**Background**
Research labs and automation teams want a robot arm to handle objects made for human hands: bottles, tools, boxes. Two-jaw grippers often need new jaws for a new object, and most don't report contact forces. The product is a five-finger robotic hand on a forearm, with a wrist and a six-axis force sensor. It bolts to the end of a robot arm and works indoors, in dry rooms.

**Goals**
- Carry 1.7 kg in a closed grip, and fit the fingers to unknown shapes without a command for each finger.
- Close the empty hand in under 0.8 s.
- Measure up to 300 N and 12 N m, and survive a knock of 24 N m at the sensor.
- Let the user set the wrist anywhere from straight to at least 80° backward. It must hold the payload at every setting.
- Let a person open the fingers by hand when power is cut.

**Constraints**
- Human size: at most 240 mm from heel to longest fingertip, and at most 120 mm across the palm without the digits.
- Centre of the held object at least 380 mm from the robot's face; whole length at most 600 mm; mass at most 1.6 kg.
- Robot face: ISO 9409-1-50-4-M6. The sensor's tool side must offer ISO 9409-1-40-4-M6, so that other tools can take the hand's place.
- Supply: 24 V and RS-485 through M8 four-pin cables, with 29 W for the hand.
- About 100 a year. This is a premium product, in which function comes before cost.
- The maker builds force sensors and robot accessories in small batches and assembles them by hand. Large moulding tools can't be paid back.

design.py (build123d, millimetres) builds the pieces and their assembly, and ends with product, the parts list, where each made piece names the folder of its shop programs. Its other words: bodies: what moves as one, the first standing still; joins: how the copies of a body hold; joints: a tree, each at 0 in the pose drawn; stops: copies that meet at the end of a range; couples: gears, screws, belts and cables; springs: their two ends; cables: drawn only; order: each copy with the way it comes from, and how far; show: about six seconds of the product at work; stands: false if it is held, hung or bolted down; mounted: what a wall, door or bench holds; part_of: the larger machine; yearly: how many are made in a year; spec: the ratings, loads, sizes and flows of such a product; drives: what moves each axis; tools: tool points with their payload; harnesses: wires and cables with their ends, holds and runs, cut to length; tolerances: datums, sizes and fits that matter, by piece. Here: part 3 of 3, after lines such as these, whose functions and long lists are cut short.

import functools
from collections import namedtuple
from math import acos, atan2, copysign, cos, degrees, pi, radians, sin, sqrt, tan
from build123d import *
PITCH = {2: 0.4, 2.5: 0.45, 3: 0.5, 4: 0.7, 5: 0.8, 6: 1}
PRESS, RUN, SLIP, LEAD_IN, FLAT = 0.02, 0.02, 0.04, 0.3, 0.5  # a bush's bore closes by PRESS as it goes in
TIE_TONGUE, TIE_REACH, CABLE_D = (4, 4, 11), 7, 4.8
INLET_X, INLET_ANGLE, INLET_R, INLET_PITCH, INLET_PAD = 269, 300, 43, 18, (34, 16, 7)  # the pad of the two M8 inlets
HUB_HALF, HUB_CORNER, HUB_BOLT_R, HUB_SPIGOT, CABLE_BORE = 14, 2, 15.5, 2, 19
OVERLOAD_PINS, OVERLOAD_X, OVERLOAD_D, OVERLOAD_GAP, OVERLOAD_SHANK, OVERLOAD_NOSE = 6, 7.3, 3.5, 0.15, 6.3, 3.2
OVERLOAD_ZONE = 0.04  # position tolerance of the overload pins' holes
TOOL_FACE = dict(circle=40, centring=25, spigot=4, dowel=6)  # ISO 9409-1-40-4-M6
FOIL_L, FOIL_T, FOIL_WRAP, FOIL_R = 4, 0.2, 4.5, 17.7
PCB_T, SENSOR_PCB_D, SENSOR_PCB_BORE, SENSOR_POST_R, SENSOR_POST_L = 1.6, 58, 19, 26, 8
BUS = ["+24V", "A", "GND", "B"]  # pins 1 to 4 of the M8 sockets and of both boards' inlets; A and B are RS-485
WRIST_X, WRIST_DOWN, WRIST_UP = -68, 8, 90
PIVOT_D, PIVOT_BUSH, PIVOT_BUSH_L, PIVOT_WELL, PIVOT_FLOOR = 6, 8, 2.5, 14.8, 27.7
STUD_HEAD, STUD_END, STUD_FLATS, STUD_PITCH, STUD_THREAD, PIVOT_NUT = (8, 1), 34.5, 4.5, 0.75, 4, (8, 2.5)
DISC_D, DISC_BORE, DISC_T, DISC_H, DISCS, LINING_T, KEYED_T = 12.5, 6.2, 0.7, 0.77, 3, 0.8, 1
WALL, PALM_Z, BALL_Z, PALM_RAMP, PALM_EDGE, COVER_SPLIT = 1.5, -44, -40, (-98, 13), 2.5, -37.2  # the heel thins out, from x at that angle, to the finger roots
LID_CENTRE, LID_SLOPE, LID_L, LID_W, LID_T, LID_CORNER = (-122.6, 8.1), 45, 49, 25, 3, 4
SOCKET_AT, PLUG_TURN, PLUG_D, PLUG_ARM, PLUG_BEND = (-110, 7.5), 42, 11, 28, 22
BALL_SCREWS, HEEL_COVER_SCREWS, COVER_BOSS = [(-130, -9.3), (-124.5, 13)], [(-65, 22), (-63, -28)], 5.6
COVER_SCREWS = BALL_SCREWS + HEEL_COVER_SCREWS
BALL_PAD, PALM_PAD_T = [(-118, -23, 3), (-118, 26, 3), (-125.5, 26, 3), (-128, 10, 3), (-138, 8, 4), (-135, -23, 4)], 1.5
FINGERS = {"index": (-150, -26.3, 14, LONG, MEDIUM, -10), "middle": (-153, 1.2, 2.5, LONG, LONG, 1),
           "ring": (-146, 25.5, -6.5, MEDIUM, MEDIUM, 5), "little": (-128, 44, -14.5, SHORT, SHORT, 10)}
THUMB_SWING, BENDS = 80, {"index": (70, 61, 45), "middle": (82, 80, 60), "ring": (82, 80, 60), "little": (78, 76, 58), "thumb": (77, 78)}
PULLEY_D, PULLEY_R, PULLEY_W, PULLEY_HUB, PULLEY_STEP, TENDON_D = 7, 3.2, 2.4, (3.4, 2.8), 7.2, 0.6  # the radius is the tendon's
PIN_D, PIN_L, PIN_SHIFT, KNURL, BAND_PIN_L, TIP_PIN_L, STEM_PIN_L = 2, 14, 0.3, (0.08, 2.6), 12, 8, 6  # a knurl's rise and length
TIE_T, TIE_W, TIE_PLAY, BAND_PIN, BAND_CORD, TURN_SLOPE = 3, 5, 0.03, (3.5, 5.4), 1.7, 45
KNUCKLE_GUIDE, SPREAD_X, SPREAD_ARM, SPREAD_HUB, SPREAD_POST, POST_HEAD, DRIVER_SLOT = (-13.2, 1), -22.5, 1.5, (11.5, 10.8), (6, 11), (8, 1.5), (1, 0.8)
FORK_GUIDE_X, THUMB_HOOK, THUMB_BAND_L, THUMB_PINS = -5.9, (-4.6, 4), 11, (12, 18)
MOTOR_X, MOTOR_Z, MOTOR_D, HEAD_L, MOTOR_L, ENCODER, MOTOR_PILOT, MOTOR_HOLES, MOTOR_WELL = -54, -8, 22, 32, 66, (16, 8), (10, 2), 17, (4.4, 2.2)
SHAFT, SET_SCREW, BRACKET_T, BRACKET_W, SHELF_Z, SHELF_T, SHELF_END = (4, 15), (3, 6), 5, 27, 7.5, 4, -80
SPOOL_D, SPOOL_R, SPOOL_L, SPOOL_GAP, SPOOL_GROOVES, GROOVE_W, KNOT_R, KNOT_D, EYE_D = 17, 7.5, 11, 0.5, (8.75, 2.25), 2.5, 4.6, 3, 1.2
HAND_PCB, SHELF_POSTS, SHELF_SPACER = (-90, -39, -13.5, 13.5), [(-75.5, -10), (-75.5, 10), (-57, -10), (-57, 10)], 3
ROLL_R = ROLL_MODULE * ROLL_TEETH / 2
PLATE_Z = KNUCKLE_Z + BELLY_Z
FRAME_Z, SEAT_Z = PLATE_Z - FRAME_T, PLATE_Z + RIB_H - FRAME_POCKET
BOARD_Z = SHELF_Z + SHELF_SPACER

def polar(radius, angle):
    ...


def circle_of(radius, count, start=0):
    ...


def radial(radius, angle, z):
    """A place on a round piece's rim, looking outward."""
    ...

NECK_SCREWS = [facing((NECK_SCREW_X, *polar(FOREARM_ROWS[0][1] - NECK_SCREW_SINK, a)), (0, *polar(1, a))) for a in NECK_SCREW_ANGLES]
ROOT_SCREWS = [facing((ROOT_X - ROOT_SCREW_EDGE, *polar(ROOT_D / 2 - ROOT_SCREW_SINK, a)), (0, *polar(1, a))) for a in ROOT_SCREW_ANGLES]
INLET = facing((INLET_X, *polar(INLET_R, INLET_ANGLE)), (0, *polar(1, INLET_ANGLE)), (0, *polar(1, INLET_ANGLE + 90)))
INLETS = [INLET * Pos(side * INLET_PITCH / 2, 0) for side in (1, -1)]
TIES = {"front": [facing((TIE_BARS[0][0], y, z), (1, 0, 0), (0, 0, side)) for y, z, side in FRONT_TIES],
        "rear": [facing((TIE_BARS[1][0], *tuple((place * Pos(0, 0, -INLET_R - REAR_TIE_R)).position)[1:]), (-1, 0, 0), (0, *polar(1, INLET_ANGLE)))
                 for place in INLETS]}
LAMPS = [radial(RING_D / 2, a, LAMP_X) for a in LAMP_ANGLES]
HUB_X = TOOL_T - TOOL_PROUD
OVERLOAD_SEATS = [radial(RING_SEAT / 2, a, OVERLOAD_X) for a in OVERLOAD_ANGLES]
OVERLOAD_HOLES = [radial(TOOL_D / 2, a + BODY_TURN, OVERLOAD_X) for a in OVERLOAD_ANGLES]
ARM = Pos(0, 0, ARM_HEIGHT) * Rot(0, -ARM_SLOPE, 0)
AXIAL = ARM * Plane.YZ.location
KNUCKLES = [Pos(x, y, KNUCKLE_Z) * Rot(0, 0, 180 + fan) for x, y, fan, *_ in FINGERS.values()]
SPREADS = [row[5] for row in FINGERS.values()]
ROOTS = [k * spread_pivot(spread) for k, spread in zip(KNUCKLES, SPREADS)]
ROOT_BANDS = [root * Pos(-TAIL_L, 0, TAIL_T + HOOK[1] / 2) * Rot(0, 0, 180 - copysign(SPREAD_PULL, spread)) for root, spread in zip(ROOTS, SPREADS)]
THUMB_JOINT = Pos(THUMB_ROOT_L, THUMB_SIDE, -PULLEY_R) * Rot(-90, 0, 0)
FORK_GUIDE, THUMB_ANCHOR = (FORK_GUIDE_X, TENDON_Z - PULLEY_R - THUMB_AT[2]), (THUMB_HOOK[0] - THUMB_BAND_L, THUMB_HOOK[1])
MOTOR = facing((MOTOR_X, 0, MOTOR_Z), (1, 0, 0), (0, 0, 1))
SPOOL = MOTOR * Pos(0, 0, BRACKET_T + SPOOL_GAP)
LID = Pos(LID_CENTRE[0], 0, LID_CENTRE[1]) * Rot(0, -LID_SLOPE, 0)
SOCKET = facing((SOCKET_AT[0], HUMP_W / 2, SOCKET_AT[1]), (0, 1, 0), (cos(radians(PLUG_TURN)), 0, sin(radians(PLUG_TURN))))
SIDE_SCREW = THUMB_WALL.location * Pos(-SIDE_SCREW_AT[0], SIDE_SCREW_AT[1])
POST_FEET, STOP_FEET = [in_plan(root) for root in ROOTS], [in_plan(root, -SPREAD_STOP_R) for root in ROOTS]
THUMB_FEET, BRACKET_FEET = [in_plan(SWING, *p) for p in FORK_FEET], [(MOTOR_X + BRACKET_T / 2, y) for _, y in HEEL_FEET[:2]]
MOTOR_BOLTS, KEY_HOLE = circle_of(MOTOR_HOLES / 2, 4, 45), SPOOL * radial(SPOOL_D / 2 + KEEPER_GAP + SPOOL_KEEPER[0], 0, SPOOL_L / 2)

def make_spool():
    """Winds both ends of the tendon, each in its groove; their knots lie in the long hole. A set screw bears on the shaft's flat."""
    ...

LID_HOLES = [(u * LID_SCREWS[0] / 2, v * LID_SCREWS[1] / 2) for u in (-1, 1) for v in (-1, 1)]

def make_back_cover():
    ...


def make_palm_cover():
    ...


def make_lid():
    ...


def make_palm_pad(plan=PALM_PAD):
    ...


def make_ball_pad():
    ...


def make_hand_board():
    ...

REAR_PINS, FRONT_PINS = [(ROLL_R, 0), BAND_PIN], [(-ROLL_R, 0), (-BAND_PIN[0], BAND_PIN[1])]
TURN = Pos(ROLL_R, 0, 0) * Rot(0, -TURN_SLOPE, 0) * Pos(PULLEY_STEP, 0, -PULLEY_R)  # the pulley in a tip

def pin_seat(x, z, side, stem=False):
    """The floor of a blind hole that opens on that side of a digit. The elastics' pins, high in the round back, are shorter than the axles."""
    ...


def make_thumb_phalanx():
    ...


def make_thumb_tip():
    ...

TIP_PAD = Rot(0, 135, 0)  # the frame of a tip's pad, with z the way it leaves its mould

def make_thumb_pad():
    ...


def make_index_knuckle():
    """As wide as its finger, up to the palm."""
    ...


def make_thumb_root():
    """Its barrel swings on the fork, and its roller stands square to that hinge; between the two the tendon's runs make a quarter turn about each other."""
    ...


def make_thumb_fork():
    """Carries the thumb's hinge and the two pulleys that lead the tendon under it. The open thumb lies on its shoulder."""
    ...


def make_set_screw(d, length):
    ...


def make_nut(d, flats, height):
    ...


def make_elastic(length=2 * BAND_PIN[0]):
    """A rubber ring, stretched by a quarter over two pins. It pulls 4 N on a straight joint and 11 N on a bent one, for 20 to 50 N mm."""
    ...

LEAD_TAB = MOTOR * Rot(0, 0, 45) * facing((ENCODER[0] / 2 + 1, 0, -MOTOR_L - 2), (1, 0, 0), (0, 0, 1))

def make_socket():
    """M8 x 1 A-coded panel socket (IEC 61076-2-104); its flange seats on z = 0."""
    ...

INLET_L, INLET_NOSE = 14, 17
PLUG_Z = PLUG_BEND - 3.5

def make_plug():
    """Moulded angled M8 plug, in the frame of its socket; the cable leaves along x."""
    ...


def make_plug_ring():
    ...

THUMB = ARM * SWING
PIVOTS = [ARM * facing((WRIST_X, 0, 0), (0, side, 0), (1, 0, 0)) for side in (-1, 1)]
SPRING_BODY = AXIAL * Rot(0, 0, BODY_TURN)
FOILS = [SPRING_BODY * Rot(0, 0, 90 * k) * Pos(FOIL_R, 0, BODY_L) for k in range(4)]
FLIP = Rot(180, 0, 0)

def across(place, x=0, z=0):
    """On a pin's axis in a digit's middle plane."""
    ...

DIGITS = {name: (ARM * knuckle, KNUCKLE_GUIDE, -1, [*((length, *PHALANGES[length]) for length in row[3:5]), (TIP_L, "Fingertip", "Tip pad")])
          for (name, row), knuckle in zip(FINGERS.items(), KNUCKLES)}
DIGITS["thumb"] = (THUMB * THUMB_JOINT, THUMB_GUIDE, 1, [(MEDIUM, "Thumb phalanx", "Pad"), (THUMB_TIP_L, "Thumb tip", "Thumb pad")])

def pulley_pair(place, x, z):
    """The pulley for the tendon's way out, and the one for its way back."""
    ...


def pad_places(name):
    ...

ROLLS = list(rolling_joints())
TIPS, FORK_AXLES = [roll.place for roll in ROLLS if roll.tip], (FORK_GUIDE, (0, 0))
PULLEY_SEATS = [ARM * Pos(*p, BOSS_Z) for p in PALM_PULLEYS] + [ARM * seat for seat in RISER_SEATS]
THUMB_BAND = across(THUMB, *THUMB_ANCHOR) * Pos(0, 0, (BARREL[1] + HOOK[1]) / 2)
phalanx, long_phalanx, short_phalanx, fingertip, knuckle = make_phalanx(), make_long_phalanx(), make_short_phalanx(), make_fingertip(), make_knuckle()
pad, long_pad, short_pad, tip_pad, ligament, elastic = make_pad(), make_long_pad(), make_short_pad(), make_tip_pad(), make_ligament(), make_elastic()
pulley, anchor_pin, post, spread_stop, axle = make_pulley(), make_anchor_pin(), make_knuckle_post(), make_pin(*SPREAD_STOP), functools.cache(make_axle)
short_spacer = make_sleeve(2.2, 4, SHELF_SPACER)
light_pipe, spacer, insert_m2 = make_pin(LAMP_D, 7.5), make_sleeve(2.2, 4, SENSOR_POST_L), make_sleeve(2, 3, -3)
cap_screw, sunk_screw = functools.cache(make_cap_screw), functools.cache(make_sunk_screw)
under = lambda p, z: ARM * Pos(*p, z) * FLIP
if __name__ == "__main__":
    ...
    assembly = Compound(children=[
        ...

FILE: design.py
        *[ARM * MOTOR * Pos(*p, BRACKET_T - MOTOR_WELL[1]) * cap_screw(2, 6) for p in MOTOR_BOLTS],  # Motor screw
        ARM * SPOOL * make_spool(),  # Spool-1
        ARM * SPOOL * radial(SHAFT[0] / 2 - FLAT + SET_SCREW[1], 0, SPOOL_L / 2) * make_set_screw(*SET_SCREW),  # Set screw-1
        *[seat * Pos(0, 0, PULLEY_HUB[1] / 2) * pulley for seat in PULLEY_SEATS],  # Palm pulley
        *[seat * Pos(0, 0, PULLEY_HUB[1]) * cap_screw(2, 8) for seat in PULLEY_SEATS],  # Pulley screw
        ARM * Pos(0, 0, BOARD_Z) * make_hand_board(),  # Hand board-1
        *[ARM * Pos(*p, SHELF_Z) * short_spacer for p in SHELF_POSTS],  # Shelf spacer
        *[ARM * Pos(*p, BOARD_Z + PCB_T) * cap_screw(2, 8) for p in SHELF_POSTS],  # Shelf screw
        ARM * make_back_cover(),  # Back cover-1
        ARM * make_palm_cover(),  # Palm cover-1
        *[under(p, PLATE_Z) * insert_m2 for p in COVER_SCREWS],  # Cover insert
        *[under(p, BALL_Z) * sunk_screw(2, 8) for p in BALL_SCREWS],  # Cover screw
        *[under(p, PALM_Z) * sunk_screw(2, 12) for p in HEEL_COVER_SCREWS],  # Long cover screw
        ARM * SIDE_SCREW * Pos(0, 0, -WALL) * insert_m2,  # Side insert-1
        ARM * SIDE_SCREW * sunk_screw(2, 4),  # Side screw-1
        ARM * Pos(0, 0, PALM_Z - PALM_PAD_T) * make_palm_pad(),  # Palm pad-1
        ARM * Pos(0, 0, BALL_Z - PALM_PAD_T) * make_ball_pad(),  # Ball pad-1
        ARM * LID * make_lid(),  # Lid-1
        *[ARM * LID * Pos(*p) * insert_m2 for p in LID_HOLES],  # Lid insert
        *[ARM * LID * Pos(*p, LID_T) * sunk_screw(2, 6) for p in LID_HOLES],  # Lid screw
        ARM * SOCKET * make_socket(),  # Hand socket-1
        ARM * SOCKET * Pos(0, 0, -WALL) * make_nut(10, 12, -2.5),  # Socket nut-1
        ARM * SOCKET * make_plug(),  # Plug-1
        ARM * SOCKET * make_plug_ring(),  # Plug ring-1
        ARM * KNUCKLES[0] * make_index_knuckle(),  # Index knuckle-1
        *[ARM * place * knuckle for place in KNUCKLES[1:]],  # Knuckle
        *[ARM * place * post for place in ROOTS],  # Knuckle post
        *[under(p, FRAME_Z) * sunk_screw(3, 10) for p in POST_FEET],  # Post screw
        *[ARM * Pos(*p, FRAME_Z) * spread_stop for p in STOP_FEET],  # Spread stop
        *[place * anchor_pin for place in [*(ARM * band * Pos(2 * BAND_PIN[0], 0) for band in ROOT_BANDS), THUMB_BAND]],  # Anchor pin
        *[ARM * band * elastic for band in ROOT_BANDS],  # Spread elastic
        THUMB * make_thumb_fork(),  # Thumb fork-1
        *[under(p, FRAME_Z) * sunk_screw(2.5, 8) for p in THUMB_FEET],  # Fork screw
        *[across(THUMB, *p) * Pos(0, 0, -TIE_T / 2) * short_spacer for p in FORK_AXLES],  # Fork spacer
        *[place * pulley for p in FORK_AXLES for place in pulley_pair(THUMB, *p)],  # Fork pulley
        across(THUMB, *FORK_GUIDE) * Pos(0, 0, -THUMB_PINS[0] / 2) * axle(THUMB_PINS[0]),  # Fork axle-1
        across(THUMB) * Pos(0, 0, -THUMB_PINS[1] / 2) * axle(THUMB_PINS[1]),  # Thumb pin-1
        THUMB_BAND * make_elastic(THUMB_BAND_L),  # Thumb elastic-1
        THUMB * make_thumb_root(),  # Thumb root-1
        *[roll.place * long_phalanx for roll in ROLLS if roll.piece == "Long phalanx"],  # Long phalanx
        *[roll.place * phalanx for roll in ROLLS if roll.piece == "Phalanx"],  # Phalanx
        *[roll.place * short_phalanx for roll in ROLLS if roll.piece == "Short phalanx"],  # Short phalanx
        THUMB * THUMB_JOINT * make_thumb_phalanx(),  # Thumb phalanx-1
        *[place * fingertip for place in TIPS[:4]],  # Fingertip
        TIPS[4] * make_thumb_tip(),  # Thumb tip-1
        *[place * pad for place in pad_places("Pad")],  # Pad
        *[place * long_pad for place in pad_places("Long pad")],  # Long pad
        *[place * short_pad for place in pad_places("Short pad")],  # Short pad
        *[place * TIP_PAD * tip_pad for place in TIPS[:4]],  # Tip pad
        TIPS[4] * TIP_PAD * make_thumb_pad(),  # Thumb pad-1
        *[across(roll.place) * Pos(0, 0, -TIE_T / 2) * ligament for roll in ROLLS],  # Ligament
        *[across(roll.place, *FRONT_PINS[1]) * elastic for roll in ROLLS],  # Elastic
        *[roll.place * pin_seat(*p, roll.side) * axle(PIN_L) for roll in ROLLS for p in roll.axles],  # Axle
        *[place * pulley for roll in ROLLS for p in roll.axles for place in pulley_pair(roll.place, *p)],  # Pulley
        *[roll.place * pin_seat(*p, roll.side) * axle(BAND_PIN_L) for roll in ROLLS for p in (FRONT_PINS[1], BAND_PIN)[roll.stem:]],  # Elastic pin
        *[roll.place * pin_seat(*FRONT_PINS[1], roll.side, stem=True) * axle(STEM_PIN_L) for roll in ROLLS if roll.stem],  # Stem pin
        *[place * TURN * pulley for place in TIPS],  # Tip pulley
        *[place * TURN * Pos(0, 0, TIP_PIN_L / 2) * FLIP * axle(TIP_PIN_L) for place in TIPS],  # Tip axle
    ])


# ======== Product
def at(place, *point):
    return list((place * Pos(*point)).position)


def way(place, *direction):
    return list(((place * Pos(*direction)).position - place.position).normalized())


def copies(name, *numbers):
    """Copies 1 to n, or a to b."""
    return [f"{name}-{k}" for k in range(numbers[0] if numbers[1:] else 1, numbers[-1] + 1)]


def numbered(names):
    return [f"{name}-{names[:k + 1].count(name)}" for k, name in enumerate(names)]


def thread(d, a, b, male=False, pitch=None):
    return {"male": male, "d": d, "pitch": pitch or PITCH[d], "from": list(a), "to": list(b)}


def bought(name, material, finish, grams, *threads):
    return {"bought": name, "material": material, "finish": finish, "grams": grams, **({"threads": threads} if threads else {})}


def put(names, place=None, direction=(0, 0, 1), travel=30, **more):
    step = {"put": [names] if isinstance(names, str) else names}
    return step if place is None else {**step, "from": way(place, *direction), "travel": travel, **more}


def led_in(name, place, *moves):
    """Put in by several straight moves (direction, length), named from its seat outward."""
    return {"put": [name], "path": [list(Vector(way(place, *direction)) * far) for direction, far in moves]}


def group(name, steps, *arrival):
    return [{"group": name, "steps": steps}, put("@" + name, *arrival)]


def hinge(name, on, place, **more):
    return {"name": name, "type": "hinge", "on": on, "moves": name, "at": at(place), "axis": way(place, 0, 0, -1), **more}


ALLOY, HARD_ALLOY, STAINLESS, HARD_STRIP = "aluminium 6061-T6", "aluminium 7075-T6", "stainless steel 303", "stainless spring steel 301"
TOUGH_STEEL = "alloy steel 42CrMo4"
BLACK, BRIGHT, BLACK_NYLON, WHITE_NYLON = "#1e1e20 anodised aluminium", "aluminium", "#1e1e20 plastic", "white plastic"
MADE = [
    ("PA12", WHITE_NYLON, "Forearm, Lid"),
    ("PA12", BLACK_NYLON, "Back cover, Palm cover, Index knuckle, Knuckle, Long phalanx, Phalanx, Short phalanx, Fingertip, Thumb root, Thumb phalanx, Thumb tip"),
    (ALLOY, BRIGHT, "Root flange, Forearm flange, Root sleeve, Neck sleeve, Centre tube, Heel block, Motor bracket"),
    (ALLOY, "#454547 anodised aluminium", "Sensor housing"),
    (HARD_ALLOY, BRIGHT, "Wrist base, Wrist link, Cradle, Spool"),
    (HARD_ALLOY, BLACK, "Spring body, Tool flange, Palm frame, Thumb fork"),
    (HARD_STRIP, "stainless steel", "Keyed washer"),
    (STAINLESS, "stainless steel", "Knuckle post, Pivot stud"),
    (TOUGH_STEEL, "blackened steel", "Overload pin"),
    ("acetal (POM)", "#303032 plastic", "Pivot cap, Ligament"),
    ("phenolic laminate", "#8a8a88 plastic", "Friction washer, Friction disc"),
    ("rubber NBR", "black rubber", "Pad, Long pad, Short pad, Tip pad, Thumb pad, Palm pad, Ball pad"),
    ("foam", "black rubber", "Rim seal, Tube seal"),
    ("FR4", "green plastic", "Hand board, Sensor board"),
]
pieces = {name: {"folder": name.lower().replace(" ", "_"), "material": material, "finish": finish}
          for material, finish, names in MADE for name in names.split(", ")}
pieces["Pivot stud"]["threads"] = [thread(PIVOT_D, (0, 0, STUD_END - STUD_THREAD), (0, 0, STUD_END), True, STUD_PITCH)]
pieces |= {name: {"bought": size} for name, size in {
    "Mounting bolt": "ISO4762 M6x12", "Root dowel": "ISO2338 6x10", "Flange screw": "ISO4762 M2.5x8", "Sensor board screw": "ISO4762 M2x14",
    "Hub screw": "ISO4762 M3x16", "Tool dowel": "ISO2338 6x12", "Cradle screw": "ISO4017 M4x10", "Heel screw": "ISO10642 M3x12",
    "Bracket screw": "ISO10642 M2.5x12", "Fork screw": "ISO10642 M2.5x8", "Post screw": "ISO10642 M3x10", "Pulley screw": "ISO4762 M2x8",
    "Shelf screw": "ISO4762 M2x8", "Cover insert": "INSERT M2x3", "Lid insert": "INSERT M2x3", "Side insert": "INSERT M2x3",
    "Set screw": "ISO4026 M3x6", "Motor screw": "ISO4762 M2x6", "Spread stop": "ISO2338 2.5x6"}.items()}
pieces["Mounting bolt"]["hosted"] = True
pieces |= {name: {"bought": size, "finish": "blackened steel"} for name, size in {
    "Rim screw": "ISO4762 M2.5x18", "Link screw": "ISO4762 M3x12", "Cover screw": "ISO10642 M2x8", "Long cover screw": "ISO10642 M2x12",
    "Side screw": "ISO10642 M2x4"}.items()}
pieces |= {name: {"bought": size, "finish": "stainless steel"} for name, size in {
    "Root screw": "ISO10642 M4x12", "Neck screw": "ISO10642 M3x10", "Base screw": "ISO10642 M6x14", "Lid screw": "ISO10642 M2x6"}.items()}
GEAR_MOTOR = "coreless gear motor 22 mm, 24 V, 12400 rpm, 15 mN m rated, 20 mN m peak, planetary gearbox 83:1, magnetic encoder"
pieces |= {"Motor": bought(GEAR_MOTOR, "steel", "nickel", 128, *(thread(2, (*p, 0), (*p, -4)) for p in MOTOR_BOLTS)),
           "Motor shaft": bought(GEAR_MOTOR, "steel", "steel", 3.4), "Encoder": bought(GEAR_MOTOR, "pa66", "black plastic", 4)}
for length, name in ((PIN_L, "Axle"), (BAND_PIN_L, "Elastic pin"), (STEM_PIN_L, "Stem pin"), (TIP_PIN_L, "Tip axle"), *zip(THUMB_PINS, ("Fork axle", "Thumb pin"))):
    pieces[name] = bought(f"hardened pin {PIN_D} x {length}, end knurled", "hardened steel, 55 HRC", "blackened steel", PIN_D ** 2 * length / 160)
pieces |= dict.fromkeys(("Pulley", "Tip pulley", "Fork pulley", "Palm pulley"),
                        bought("V-groove cord pulley with ball bearing, 2 x 7 x 2.8", "bearing steel 100Cr6", "blackened steel", 0.5))
M8_PLUG = "circular cable plug M8 A, 4 pins, angled, moulded, 30 V, 3 A"
pieces |= {
    "Hand socket": bought("circular connector M8 A, 4 pins, panel, front mount, 30 V, 3 A", "brass, nickel plated", "nickel", 6.3,
                          thread(10, (0, 0, -12), (0, 0, 0), True, 0.75), thread(8, (0, 0, -4), (0, 0, 3), False, 1)),
    "Root socket": bought("circular connector M8 A, 4 pins, male, panel, rear mount, field-wireable, with screw terminals and cable gland, 30 V, 3 A", "brass, nickel plated", "nickel", 6.3,
                          thread(8, (0, 0, 0), (0, 0, INLET_NOSE), True, 1)),
    "Root nut": bought("panel nut M8 x 1", "brass, nickel plated", "nickel", 1.1, thread(8, (0, 0, 0), (0, 0, 2.5), False, 1)),
    "Grommet": bought("rubber grommet for cable 4.8, hole 7, wall 2.5", "rubber EPDM", "black rubber", 0.3),
    **dict.fromkeys(("Elastic", "Spread elastic"), bought("elastic ring 4.5 x 2, natural rubber 60 Shore A", "rubber NR", "black rubber", 0.08)),
    "Thumb elastic": bought("elastic ring 6 x 2, natural rubber 60 Shore A", "rubber NR", "black rubber", 0.09),
    "Anchor pin": bought("grooved pin with neck, DIN 1469, 3 x 10", "steel", "blackened steel", 0.5),
    "Socket nut": bought("panel nut M10 x 0.75", "brass, nickel plated", "nickel", 1, thread(10, (0, 0, -2.5), (0, 0, 0), False, 0.75)),
    "Plug": bought(M8_PLUG, "pa66", "#55c060 plastic", 4),
    "Plug ring": bought(M8_PLUG, "brass, nickel plated", "nickel", 3, thread(8, (0, 0, -3.5), (0, 0, 3), True, 1)),
    "Pivot nut": bought("thin hexagon nut M6 x 0.75, 8 across flats", "steel", "blackened steel", 0.55, thread(PIVOT_D, (0, 0, 0), (0, 0, PIVOT_NUT[1]), False, STUD_PITCH)),
    "Disc spring": bought("disc spring 12.5 x 6.2 x 0.7, 1.0 high, pressed to 0.77 with 670 N", "spring steel 51CrV4", "phosphated, dark grey", 0.51),
    "Wrist bush": bought("dry-running polymer bush 6 x 8 x 2.5, free of oil, 80 MPa static", "PA6-GF30", "#4a4a4c plastic", 0.08),
    "Stop pin": bought("hardened dowel pin 2.5 m6 x 8, ISO 8734", "hardened steel, 60 HRC", "steel", 0.3),
    "Board spacer": bought("round spacer M2 x 8, bore 2.2, outside 4, nylon", "pa6", "natural white nylon", 0.08),
    **dict.fromkeys(("Shelf spacer", "Fork spacer"), bought("round spacer M2 x 3, bore 2.2, outside 4, nylon", "pa6", "black plastic", 0.03)),
    "Light pipe": bought("light pipe 2.5 x 7.5", "PC", "white plastic", 0.04),
    "Gauge foil": bought("encapsulated strain gauge foil, two full bridges of 1000 ohm, with leads", "polyimide", "#c88a28 plastic", 0.03),
}

PARTS, PAD_COPIES = numbered([roll.piece for roll in ROLLS]), numbered([roll.pad for roll in ROLLS])
BAND_PINS = numbered([name for roll in ROLLS for name in ("Stem pin" if roll.stem else "Elastic pin", "Elastic pin")])
ROOT_COPIES = dict(zip(DIGITS, ["Index knuckle-1", *copies("Knuckle", 3), "Thumb root-1"]))
X, Y, Z, BACK, NEAR, BELOW = (1, 0, 0), (0, 1, 0), (0, 0, 1), (-1, 0, 0), (0, -1, 0), (0, 0, -1)

# Each joint shortens both runs of the tendon by the pulleys' radius, and the spool winds in both ends.
GRIP_TURN = round((PULLEY_R * (sum(map(sum, BENDS.values())) + THUMB_SWING) + SPREAD_ARM * sum(map(abs, SPREADS))) / SPOOL_R)


def pulled(joint, angle):
    return {"follows": joint, "drive": "grip", "ratio": angle / GRIP_TURN, "cable": True}


bodies = {"forearm": ["Forearm-1"],
          "wrist": [name for piece, count in {
              "Cradle": 1, "Cradle screw": 2, "Stop pin": 2, "Friction washer": 2, "Pivot stud": 2, "Friction disc": 2, "Keyed washer": 2,
              "Disc spring": 2 * DISCS, "Pivot nut": 2, "Heel block": 1, "Heel screw": 4, "Palm frame": 1, "Motor bracket": 1, "Bracket screw": 2,
              "Motor": 1, "Encoder": 1, "Motor screw": 4, "Palm pulley": 9, "Pulley screw": 9, "Shelf spacer": 4, "Shelf screw": 4, "Hand board": 1,
              "Back cover": 1, "Palm cover": 1, "Cover insert": 4, "Cover screw": 2, "Long cover screw": 2, "Side insert": 1, "Side screw": 1,
              "Palm pad": 1, "Ball pad": 1, "Lid": 1, "Lid insert": 4, "Lid screw": 4, "Hand socket": 1, "Socket nut": 1, "Plug": 1, "Plug ring": 1,
              "Knuckle post": 4, "Post screw": 4, "Spread stop": 4, "Anchor pin": 5, "Spread elastic": 4, "Thumb elastic": 1, "Thumb fork": 1,
              "Fork screw": 2, "Fork axle": 1, "Fork pulley": 2, "Fork spacer": 1}.items() for name in copies(piece, count)],
          "grip": ["Spool-1", "Motor shaft-1", "Set screw-1"],
          "thumb root": ["Thumb root-1", "Thumb pin-1", "Fork spacer-2", *copies("Fork pulley", 3, 4)]}

# Three disc springs in series press 670 N on two linings a side, for 5 N m; 0.1 of wear costs an eighth, and the nut takes it up.
# The packs are put together degreased, and nothing in them holds oil.
joints = [hinge("wrist", "forearm", PIVOTS[0], range=[-WRIST_DOWN, WRIST_UP], holds_by=["Friction washer-1", "Wrist link-1"]),
          hinge("grip", "wrist", ARM * SPOOL, range=[0, GRIP_TURN]), hinge("thumb root", "wrist", across(THUMB))]
stops = [{"joint": "wrist", "at": angle, "between": ["Stop pin-1", "Wrist link-1"]} for angle in (-WRIST_DOWN, WRIST_UP)]
# The inserts are knurled and melted in
joins = [[a, b, "press"] for a, b in [
    ("Root dowel-1", "Root flange-1"), ("Side insert-1", "Palm cover-1"),
    *((name, "Back cover-1") for name in copies("Cover insert", 4) + copies("Lid insert", 4)), ("Tool dowel-1", "Tool flange-1"),
    *zip(copies("Wrist bush", 2), copies("Wrist link", 2)), *((name, "Cradle-1") for name in copies("Stop pin", 2) + copies("Pivot stud", 2)),
    *((name, "Palm frame-1") for name in copies("Spread stop", 4) + copies("Anchor pin", 4)),
    ("Anchor pin-5", "Thumb fork-1"), ("Fork axle-1", "Thumb fork-1"), ("Thumb pin-1", "Thumb root-1"),
    *((name, "Spring body-1") for name in copies("Overload pin", OVERLOAD_PINS))]]
joins += [[f"Pivot cap-{k}", f"Wrist link-{k}", "snap"] for k in (1, 2)]
joins += [[a, b, "glue"] for a, b in [*zip(PAD_COPIES, PARTS), ("Palm pad-1", "Palm cover-1"), ("Ball pad-1", "Palm cover-1"),
                                      ("Centre tube-1", "Forearm flange-1"), ("Tube seal-1", "Centre tube-1"),
                                      *((name, "Spring body-1") for name in copies("Gauge foil", 4)),
                                      *((name, "Forearm-1") for name in copies("Root sleeve", 6) + copies("Neck sleeve", 6)),
                                      *((name, "Sensor housing-1") for name in copies("Light pipe", 4))]]
# The ratios are those of the empty hand. A finger that meets the work stops, and the tendon runs on through it to the others
couples = [pulled("thumb root", THUMB_SWING)]
# 15 mN m x 83 x 0.74 put 60 N into each end of the tendon: 0.38 N m on each joint, less the pulleys' losses. The current limit allows no more.
drives = [{"joint": "grip", "by": ["Motor-1", "Motor shaft-1"], "rated": 0.9, "peak": 0.9, "speed": 780}]
springs = [{"copy": "Thumb elastic-1", "from": ["wrist", at(THUMB_BAND)], "to": ["thumb root", at(THUMB_BAND, THUMB_BAND_L, 0)]}]
digit_steps = {digit: [put(root)] for digit, root in ROOT_COPIES.items()}

for k, (digit, root, band, spread) in enumerate(zip(FINGERS, ROOTS, ROOT_BANDS, SPREADS), 1):
    bodies[f"{digit} root"] = [ROOT_COPIES[digit]]
    joints.append(hinge(f"{digit} root", "wrist", ARM * root * Pos(0, 0, SPREAD_HUB[1] / 2) * FLIP))
    couples.append(pulled(f"{digit} root", spread))
    springs.append({"copy": f"Spread elastic-{k}", "from": ["wrist", at(ARM * band, 2 * BAND_PIN[0], 0)], "to": [f"{digit} root", at(ARM * band)]})


def roll_bodies(roll):
    """The bodies behind and ahead of a rolling joint, and its ligament between them."""
    return f"{roll.digit} {roll.level or 'root'}", f"{roll.digit} ligament {roll.level + 1}", f"{roll.digit} {roll.level + 1}"


# A rolling joint turns by half of its angle about each roller's axle; the teeth keep the halves alike.
for j, roll in enumerate(ROLLS):
    (behind, tie, beyond), place, side, bend = roll_bodies(roll), roll.place, (0, roll.side, 0), BENDS[roll.digit][roll.level]
    before, ligament, elastic = PARTS[j - 1] if roll.level else ROOT_COPIES[roll.digit], f"Ligament-{j + 1}", f"Elastic-{j + 1}"
    axles, pulleys, band_pins = copies("Axle", 3 * j + 1, 3 * j + 3), copies("Pulley", 6 * j + 1, 6 * j + 6), BAND_PINS[2 * j:2 * j + 2]
    bodies[behind] += [*axles[:2], *pulleys[:4], band_pins[0], elastic]
    bodies |= {tie: [ligament], beyond: [PARTS[j], PAD_COPIES[j], axles[2], *pulleys[4:], band_pins[1]]}
    joins += [[name, before, "press"] for name in (*axles[:2], band_pins[0])] + [[name, PARTS[j], "press"] for name in (axles[2], band_pins[1])]
    joints += [hinge(tie, behind, across(place, -ROLL_R)), hinge(beyond, tie, across(place, ROLL_R))]
    couples += [pulled(tie, bend / 2), {"follows": beyond, "drive": tie, "ratio": 1, "between": [PARTS[j], before]}]
    springs.append({"copy": elastic, "from": [behind, at(across(place, *FRONT_PINS[1]))], "to": [beyond, at(across(place, *BAND_PIN))]})
    arrival = [put(PARTS[j], place, X, 40)]
    if roll.tip:
        pulley, axle = (f"Tip {name}-{list(DIGITS).index(roll.digit) + 1}" for name in ("pulley", "axle"))
        bodies[beyond] += [pulley, axle]
        joins.append([axle, PARTS[j], "press"])
        arrival = group(f"{roll.digit} tip", [put(PARTS[j]), put(pulley, place * TURN, BACK), put(axle, place * TURN, BELOW)], place, X, 40)
    digit_steps[roll.digit] += [
        put(pulleys[:2], place, (6, 0, -1) if roll.axles[0] == KNUCKLE_GUIDE else X), put(axles[0], place, side), put(elastic, place, X), put(band_pins[0], place, side),
        put(pulleys[2:4], place, X), put(ligament, place, X), put(axles[1], place, side), put(pulleys[4:], place, X), *arrival,
        put([axles[2], band_pins[1]], place, side), put(PAD_COPIES[j], place, (1, 0, -1), 10)]


def tendon_wheels():
    """What the tendon runs round, from one groove of the spool to the other: the bodies that hold the run before and after it, its place and radius.

    The tendon goes anticlockwise about each place's z."""
    def digit(name, first=()):
        axles = list(first)
        for roll in (roll for roll in ROLLS if roll.digit == name):
            behind, tie, beyond = roll_bodies(roll)
            axles += [(a, b, pulley_pair(roll.place, *p), turn)
                      for a, b, p, turn in zip((behind, behind, tie), (behind, tie, beyond), roll.axles, (FLIP, Pos(), Pos()))]
        return [*((a, b, pair[0] * turn, PULLEY_R) for a, b, pair, turn in axles), (beyond, beyond, roll.place * TURN * FLIP, PULLEY_R),
                *((b, a, pair[1] * turn * FLIP, PULLEY_R) for a, b, pair, turn in axles[::-1])]

    palm = lambda k, turn=Pos(): ("wrist", "wrist", PULLEY_SEATS[k] * Pos(0, 0, PULLEY_HUB[1] / 2) * turn, PULLEY_R)
    drum = lambda k, turn=Pos(): ("wrist", "wrist", ARM * SPOOL * Pos(0, 0, SPOOL_GROOVES[k]) * turn, SPOOL_R)
    fork = [("wrist", "wrist", pulley_pair(THUMB, *FORK_GUIDE), FLIP), ("wrist", "thumb root", pulley_pair(THUMB, 0, 0), Pos())]
    return [drum(0), palm(7, FLIP), palm(0, FLIP), palm(1), *digit("thumb", fork),
            *(wheel for k, name in enumerate(FINGERS, 2) for wheel in (palm(k), *digit(name))), palm(6, FLIP), palm(8, FLIP), drum(1, FLIP)]


def tendon():
    """From knot to knot, through both ends of each straight run."""
    rim = lambda place, radius, run: place.position + run.cross(place.z_axis.direction).normalized() * radius
    wheels, points = tendon_wheels(), []
    for (_, leaves, *a), (reaches, _, *b) in zip(wheels, wheels[1:]):
        run = b[0].position - a[0].position
        for _ in range(8):
            run = (rim(*b, run) - rim(*a, run)).normalized()
        if points and run.dot(last := Vector(points[-1][2])) < -0.3 and points[-1][0] == leaves:
            crest = (run - last).cross(a[0].z_axis.direction).normalized()
            points.append([leaves, list(rim(*a, crest)), list(crest)])
        points += [[leaves, list(rim(*a, run)), list(run)], [reaches, list(rim(*b, run)), list(run)]]
    eyes = [["grip", at(ARM * SPOOL, -SPOOL_R, 0, z), way(ARM, 0, side, 0)] for z, side in zip(SPOOL_GROOVES, (1, -1))]
    wound = [[["wrist", at(ARM * SPOOL, *polar(SPOOL_R, angle), z), way(ARM * SPOOL, *polar(side, angle + 90))] for angle in angles]
             for z, side, angles in zip(SPOOL_GROOVES, (1, -1), ((-120, -60, 0, 45), (105, 60, 0, -60, -120)))]
    return [eyes[0], *wound[0], *points, *wound[1], eyes[1]]


# Braided UHMWPE, 500 N. It is threaded before the covers go on, and knotted in the spool with the hand open.
# Both ends then lie three quarters of a turn or more round the drum, the same way.
cables = [{"d": TENDON_D, "finish": "black plastic", "through": tendon()}]

# Screws and nuts in metal go in with medium thread locker.
thumb_steps = [
    put("Thumb fork-1"), put("Anchor pin-5", THUMB, NEAR), put(copies("Fork pulley", 2), THUMB), put("Fork spacer-1", THUMB), put("Fork axle-1", THUMB, NEAR),
    put(copies("Fork pulley", 3, 4), THUMB, X), put("Fork spacer-2", THUMB, X), *group("thumb", digit_steps["thumb"], THUMB, X),
    put("Thumb pin-1", THUMB, NEAR), {**put("Thumb elastic-1"), "in_place": "opened"}]
drive_steps = [
    put("Motor bracket-1"), put(["Motor-1", "Motor shaft-1", "Encoder-1"], ARM, BACK, 50), put(copies("Motor screw", 4), ARM, X),
    put("Spool-1", ARM, X), put("Set screw-1", ARM), put(copies("Palm pulley", 8, 9), ARM, X), put(copies("Pulley screw", 8, 9), ARM, X)]
hand_steps = [
    put("Palm frame-1"), put(copies("Spread stop", 4) + copies("Anchor pin", 4), ARM), put(copies("Palm pulley", 7), ARM), put(copies("Pulley screw", 7), ARM),
    *(step for digit in FINGERS for step in group(f"{digit} finger", digit_steps[digit], ARM, Z, 40)),
    put(copies("Knuckle post", 4), ARM), put(copies("Post screw", 4), ARM, BELOW), {**put(copies("Spread elastic", 4)), "in_place": "opened"},
    *group("thumb unit", thumb_steps, ARM, Z, 40), put(copies("Fork screw", 2), ARM, BELOW),
    put("Heel block-1", ARM), put(copies("Heel screw", 4), ARM, BELOW), *group("drive", drive_steps, ARM, Z, 60), put(copies("Bracket screw", 2), ARM, BELOW),
    put(copies("Shelf spacer", 4), ARM), put("Hand board-1", ARM), put(copies("Shelf screw", 4), ARM),
    *group("back", [put("Back cover-1"), put(copies("Cover insert", 4), ARM, BELOW), put(copies("Lid insert", 4), ARM * LID),
                    put("Hand socket-1", ARM, Y), led_in("Socket nut-1", ARM, (NEAR, 15), (BELOW, 70))], ARM, Z, 80),
    *group("palm", [put("Palm cover-1"), put("Side insert-1", ARM * SIDE_SCREW)], ARM, BELOW, 40),
    put(copies("Cover screw", 2) + copies("Long cover screw", 2), ARM, BELOW), put("Side screw-1", ARM * SIDE_SCREW),
    put(["Palm pad-1", "Ball pad-1"], ARM, BELOW), put("Lid-1", ARM * LID), put(copies("Lid screw", 4), ARM * LID)]
yoke_steps = [put("Cradle-1"), *(step for k, place in enumerate(PIVOTS, 1) for step in (
    led_in(f"Pivot stud-{k}", place, (BELOW, 20), (BACK, 20)), put(f"Stop pin-{k}", place), put(f"Friction washer-{k}", place)))]
link_steps = [[*group(f"link {k}", [put(f"Wrist link-{k}"), put(f"Wrist bush-{k}", place)], place), put(copies("Link screw", 2 * k - 1, 2 * k), place)]
              for k, place in enumerate(PIVOTS, 1)]
# The links go on one at a time, from the side; 0.1 more or less of lining bends a link with 18 of the springs' 670 N.
wrist_steps = [
    put("Wrist base-1", ARM, BACK), put(copies("Base screw", 4), ARM, BACK), *link_steps[1], *group("yoke", yoke_steps, PIVOTS[0], Z, 70), *link_steps[0],
    *(put(name, PIVOTS[k - 1]) for k in (1, 2) for name in (
        f"Friction disc-{k}", f"Keyed washer-{k}", *copies("Disc spring", DISCS * (k - 1) + 1, DISCS * k), f"Pivot nut-{k}", f"Pivot cap-{k}"))]
sensor_steps = [
    put("Sensor housing-1"), *(put(f"Light pipe-{k + 1}", AXIAL * place) for k, place in enumerate(LAMPS)),
    *group("measuring cross", [put("Spring body-1"), put(copies("Gauge foil", 4), ARM, X),
                               *group("tool side", [put("Tool flange-1"), put("Rim seal-1", ARM, X)], ARM, BACK), put(copies("Hub screw", 4), ARM, X),
                               *(put(f"Overload pin-{k + 1}", SPRING_BODY * place) for k, place in enumerate(OVERLOAD_SEATS)),
                               put("Tool dowel-1", ARM, BACK), put(copies("Board spacer", 4), ARM, X), put("Sensor board-1", ARM, X),
                               put(copies("Sensor board screw", 4), ARM, X)], ARM, BACK, 50),
    put(copies("Rim screw", 6), ARM, BACK),
    *group("sensor back", [put("Forearm flange-1"), put(["Centre tube-1", "Grommet-1"], ARM, X, 60), put("Tube seal-1", ARM, BACK)], ARM, X, 40),
    put(copies("Flange screw", 6), ARM, X)]
# The hand's cable passes the sensor's tube with its end bare. Both inlets are wired at the open root, and go into the wall from inside.
arm_steps = [
    put("Forearm-1"), *(put(f"Root sleeve-{k + 1}", ARM * place) for k, place in enumerate(ROOT_SCREWS)), *group("sensor", sensor_steps, ARM, BACK),
    *(put(f"Neck {piece}-{k + 1}", ARM * place) for piece in ("sleeve", "screw") for k, place in enumerate(NECK_SCREWS)),
    *wrist_steps, *group("hand", hand_steps, ARM, BELOW, 70),
    *(led_in(name, ARM, (X, 10.5), (Y if k else NEAR, 10), (Z if k else BELOW, 50)) for k, name in enumerate(copies("Cradle screw", 2))),
    *(led_in(name, ARM, ((0, *polar(-1, INLET_ANGLE)), 25), (X, 40)) for name in copies("Root socket", 2)),
    put(copies("Root nut", 2), ARM * INLET), put(["Plug-1", "Plug ring-1"], ARM, Y)]
order = [
    put("Root flange-1"), put("Root dowel-1", ARM, X), put(copies("Mounting bolt", 4), ARM, BACK),
    *group("arm", arm_steps, ARM, BACK), *(put(f"Root screw-{k + 1}", ARM * place) for k, place in enumerate(ROOT_SCREWS))]


MOTOR_NETS = ["MA", "MB", "+3V3", "GND", "ENCA", "ENCB"]


def gauge_nets(k):
    return ["+2V5", "GND", *(f"IN{2 * k + bridge}{pole}" for bridge in (0, 1) for pole in "PN")]


def led(place, *points):
    return [at(place, *point) for point in points]


def solder_cups(copy, place):
    pins = {str(k + 1): at(place, *p, -15) for k, p in enumerate(circle_of(1.75, 4, 45))}
    return {"on": copy, "by": "solder", "at": at(place, 0, 0, -15), "out": way(place, *BELOW), "pins": pins}


def pin_to_pin(nets, size, colours, amps):
    return [[net, f"unit.{k + 1}", f"board.{k + 1}", f"{size} {colour} PTFE", load] for k, (net, colour, load) in enumerate(zip(nets, colours, amps))]


def bus_cable(colour, amps):
    cores = [[net, str(k + 1), str(k + 1), core, 0.05 if k % 2 else amps] for k, (net, core) in enumerate(zip(BUS, BUS_COLOURS))]
    return [{"kind": f"4x0.22 {colour} robot cable, two twisted pairs", "d": CABLE_D, "from": "root", "to": "unit", "cores": cores}]


def ties(k):
    return {name: {"tie": "Forearm-1", "at": at(ARM * places[k], 0, 0, TIE_REACH), "along": way(ARM, *X), "after": "Plug-1"} for name, places in TIES.items()}


# Rails. The host arm feeds each root socket with 24 V, and its stop button cuts that supply.
#   Root socket 1, black cable, hand socket, hand board J1: 24 V, 0.9 A at most, wired for 1.2 A, 2 A fuse, RS-485
#     24 V: a DRV8870 bridge, limited to 0.85 A; the motor on pins 1 and 2 of J2
#     3.3 V, 0.1 A: controller and bus driver; the encoder on pins 3 to 6 of J2
#   Root socket 2, green cable, sensor board J1: 24 V, 0.25 A fuse, 10 ohm against the surge of switching on, RS-485
#     3.3 V: controller and lamps, and through a filter the converter
#     2.5 V, 20 mA from a linear regulator: two gauge bridges on each of J2 to J5; half of it is the converter's reference
# There is no brake yet: without power the gearbox can be turned back, so a held object can drop.
# The brake still has to be designed, with a hand release, or it would keep the fingers from being opened by hand.
# The controller takes its zero at a quarter of its current, on the empty fist.
BUS_COLOURS, LEAD_COLOURS = ("brown", "white", "blue", "black"), ("red", "black", "orange", "blue", "yellow", "white")
harnesses = [
    {"name": "Motor lead", "after": "Shelf screw-4",
     "ends": {"unit": {"on": "Encoder-1", "by": "lead", "at": at(ARM * LEAD_TAB), "out": way(ARM * LEAD_TAB, *Z), "row": way(ARM * LEAD_TAB, *Y), "pitch": 1},
              "board": {"board": "Hand board-1", "ref": "J2"}},
     "runs": [["unit", 42, *led(ARM, (-117, -10.5, 4), (-108, -10.5, 11), (-100, -7, 14)), "board"]],
     "wires": pin_to_pin(MOTOR_NETS, "AWG26", LEAD_COLOURS, [0.85] * 2 + [0.01] * 4)}]
harnesses += [
    {"name": f"Gauge lead {k + 1}", "after": "Sensor board screw-4",
     "ends": {"unit": {"on": f"Gauge foil-{k + 1}", "by": "lead", "at": at(place, 0, 0, FOIL_T), "out": way(place, *Z), "row": way(place, *Y), "pitch": 0.7},
              "board": {"board": "Sensor board-1", "ref": f"J{k + 2}", "keyed": "by length"}},
     "runs": [["unit", 32, *led(place, (2.8, 0, 9), (2.8, 0, 18), (-0.5, 0, 21.5)), "board"]],
     "wires": pin_to_pin(gauge_nets(k), "AWG32", LEAD_COLOURS, [0.01] * 6)} for k, place in enumerate(FOILS)]
INLET_BEND = [(0, 0, -45), (0, -8, -67)]
INLET_ENDS = [{"on": f"Root socket-{k + 1}", "by": "screw", "at": at(ARM * place, 0, 0, -INLET_L), "out": way(ARM * place, *BELOW), "fitted_in_place": True}
              for k, place in enumerate(INLETS)]
harnesses += [
    {"name": "Socket lead", "after": "Socket nut-1",
     "ends": {"unit": solder_cups("Hand socket-1", ARM * SOCKET), "board": {"board": "Hand board-1", "ref": "J1", "fitted_in_place": True}},
     "runs": [["unit", 50, *led(ARM, (-110, -5, 9), (-108, -4, 16), (-103, 5, 17)), "board"]],
     "wires": pin_to_pin(BUS, "AWG24", BUS_COLOURS, [1.2, 0.05] * 2)},
    {"name": "Sensor cable", "after": "Root nut-2",
     "ends": {"root": INLET_ENDS[1], "unit": {"board": "Sensor board-1", "ref": "J1", "after": "Rim screw-6", "fitted_in_place": True}},
     "holds": ties(1),
     "runs": [["root", 80, *led(ARM * INLETS[1], *INLET_BEND), "rear", 183, *led(ARM, (222, -20, 23), (197, -8, 20), (163, 0, 8), (138, -1, 3), (112, -6, 3)),
               "front", 36, "unit"]],
     "cables": bus_cable("green", 0.05)},
    {"name": "Hand cable", "after": "Plug-1",
     "ends": {"root": INLET_ENDS[0], "unit": {"on": "Hand socket-1", "drawn": "Plug-1", "by": "M8 4", "at": at(ARM * SOCKET, PLUG_ARM, 0, PLUG_Z),
                                              "out": way(ARM * SOCKET, *X)}}, "holds": ties(0),
     "runs": [["root", 80, *led(ARM * INLETS[0], *INLET_BEND), "rear", 188, *led(ARM, (222, -13, 31), (190, -22, 22), (160, -18, 0.5), (145, -17, 2), (112, -17, 17)), "front",
               210, *led(ARM, (20, 2, -3), (-4, -2, 3), (-14, -9, 18), (-22, -9, 38), (-43, 9, 52), (-68, 29, 43)), "unit"]],
     "cables": bus_cable("black", 1.2)}]


def overload_holes(places, centring):
    """Held to the hub's face and centring, so that the pins stand free at the rated load."""
    return {"datums": [[HUB_HALF - 0.5, 0, HUB_X], [centring / 2, 0, HUB_X - HUB_SPIGOT / 2]],
            "features": [{"at": at(place, 0, 0, -OVERLOAD_NOSE / 2), "d": OVERLOAD_D, "size": "H7", "position": OVERLOAD_ZONE} for place in places]}


tolerances = {"Spring body": overload_holes(OVERLOAD_SEATS, TOOL_FACE["centring"] - SLIP), "Tool flange": overload_holes(OVERLOAD_HOLES, TOOL_FACE["centring"])}

product = {
    "name": "Five-finger hand with force-sensing wrist and lattice forearm",
    "yearly": 100,
    "pieces": pieces, "bodies": bodies, "joins": joins, "joints": joints, "cables": cables, "couples": couples, "drives": drives, "order": order,
    "harnesses": harnesses, "stops": stops, "springs": springs, "tolerances": tolerances,
    "tools": [{"on": "Palm frame-1", "at": at(ARM, -135, 0, -70), "payload_kg": 1.7}],
    "show": [{"move": {"grip": 0.55 * GRIP_TURN}, "seconds": 0.8}, {"move": {"grip": GRIP_TURN}, "seconds": 0.8}, {"move": {"grip": 0}, "seconds": 1},
             {"move": {"wrist": WRIST_UP}, "seconds": 1}, {"move": {"grip": 0.7 * GRIP_TURN}, "seconds": 0.8}, {"move": {"grip": 0}, "seconds": 0.8},
             {"move": {"wrist": 0}, "seconds": 1}],
    "stands": False, "mounted": ["Root flange-1"], "part_of": "robot arm",
    "spec": {"grams": 1400, "volts": 24, "watts": 29},
}
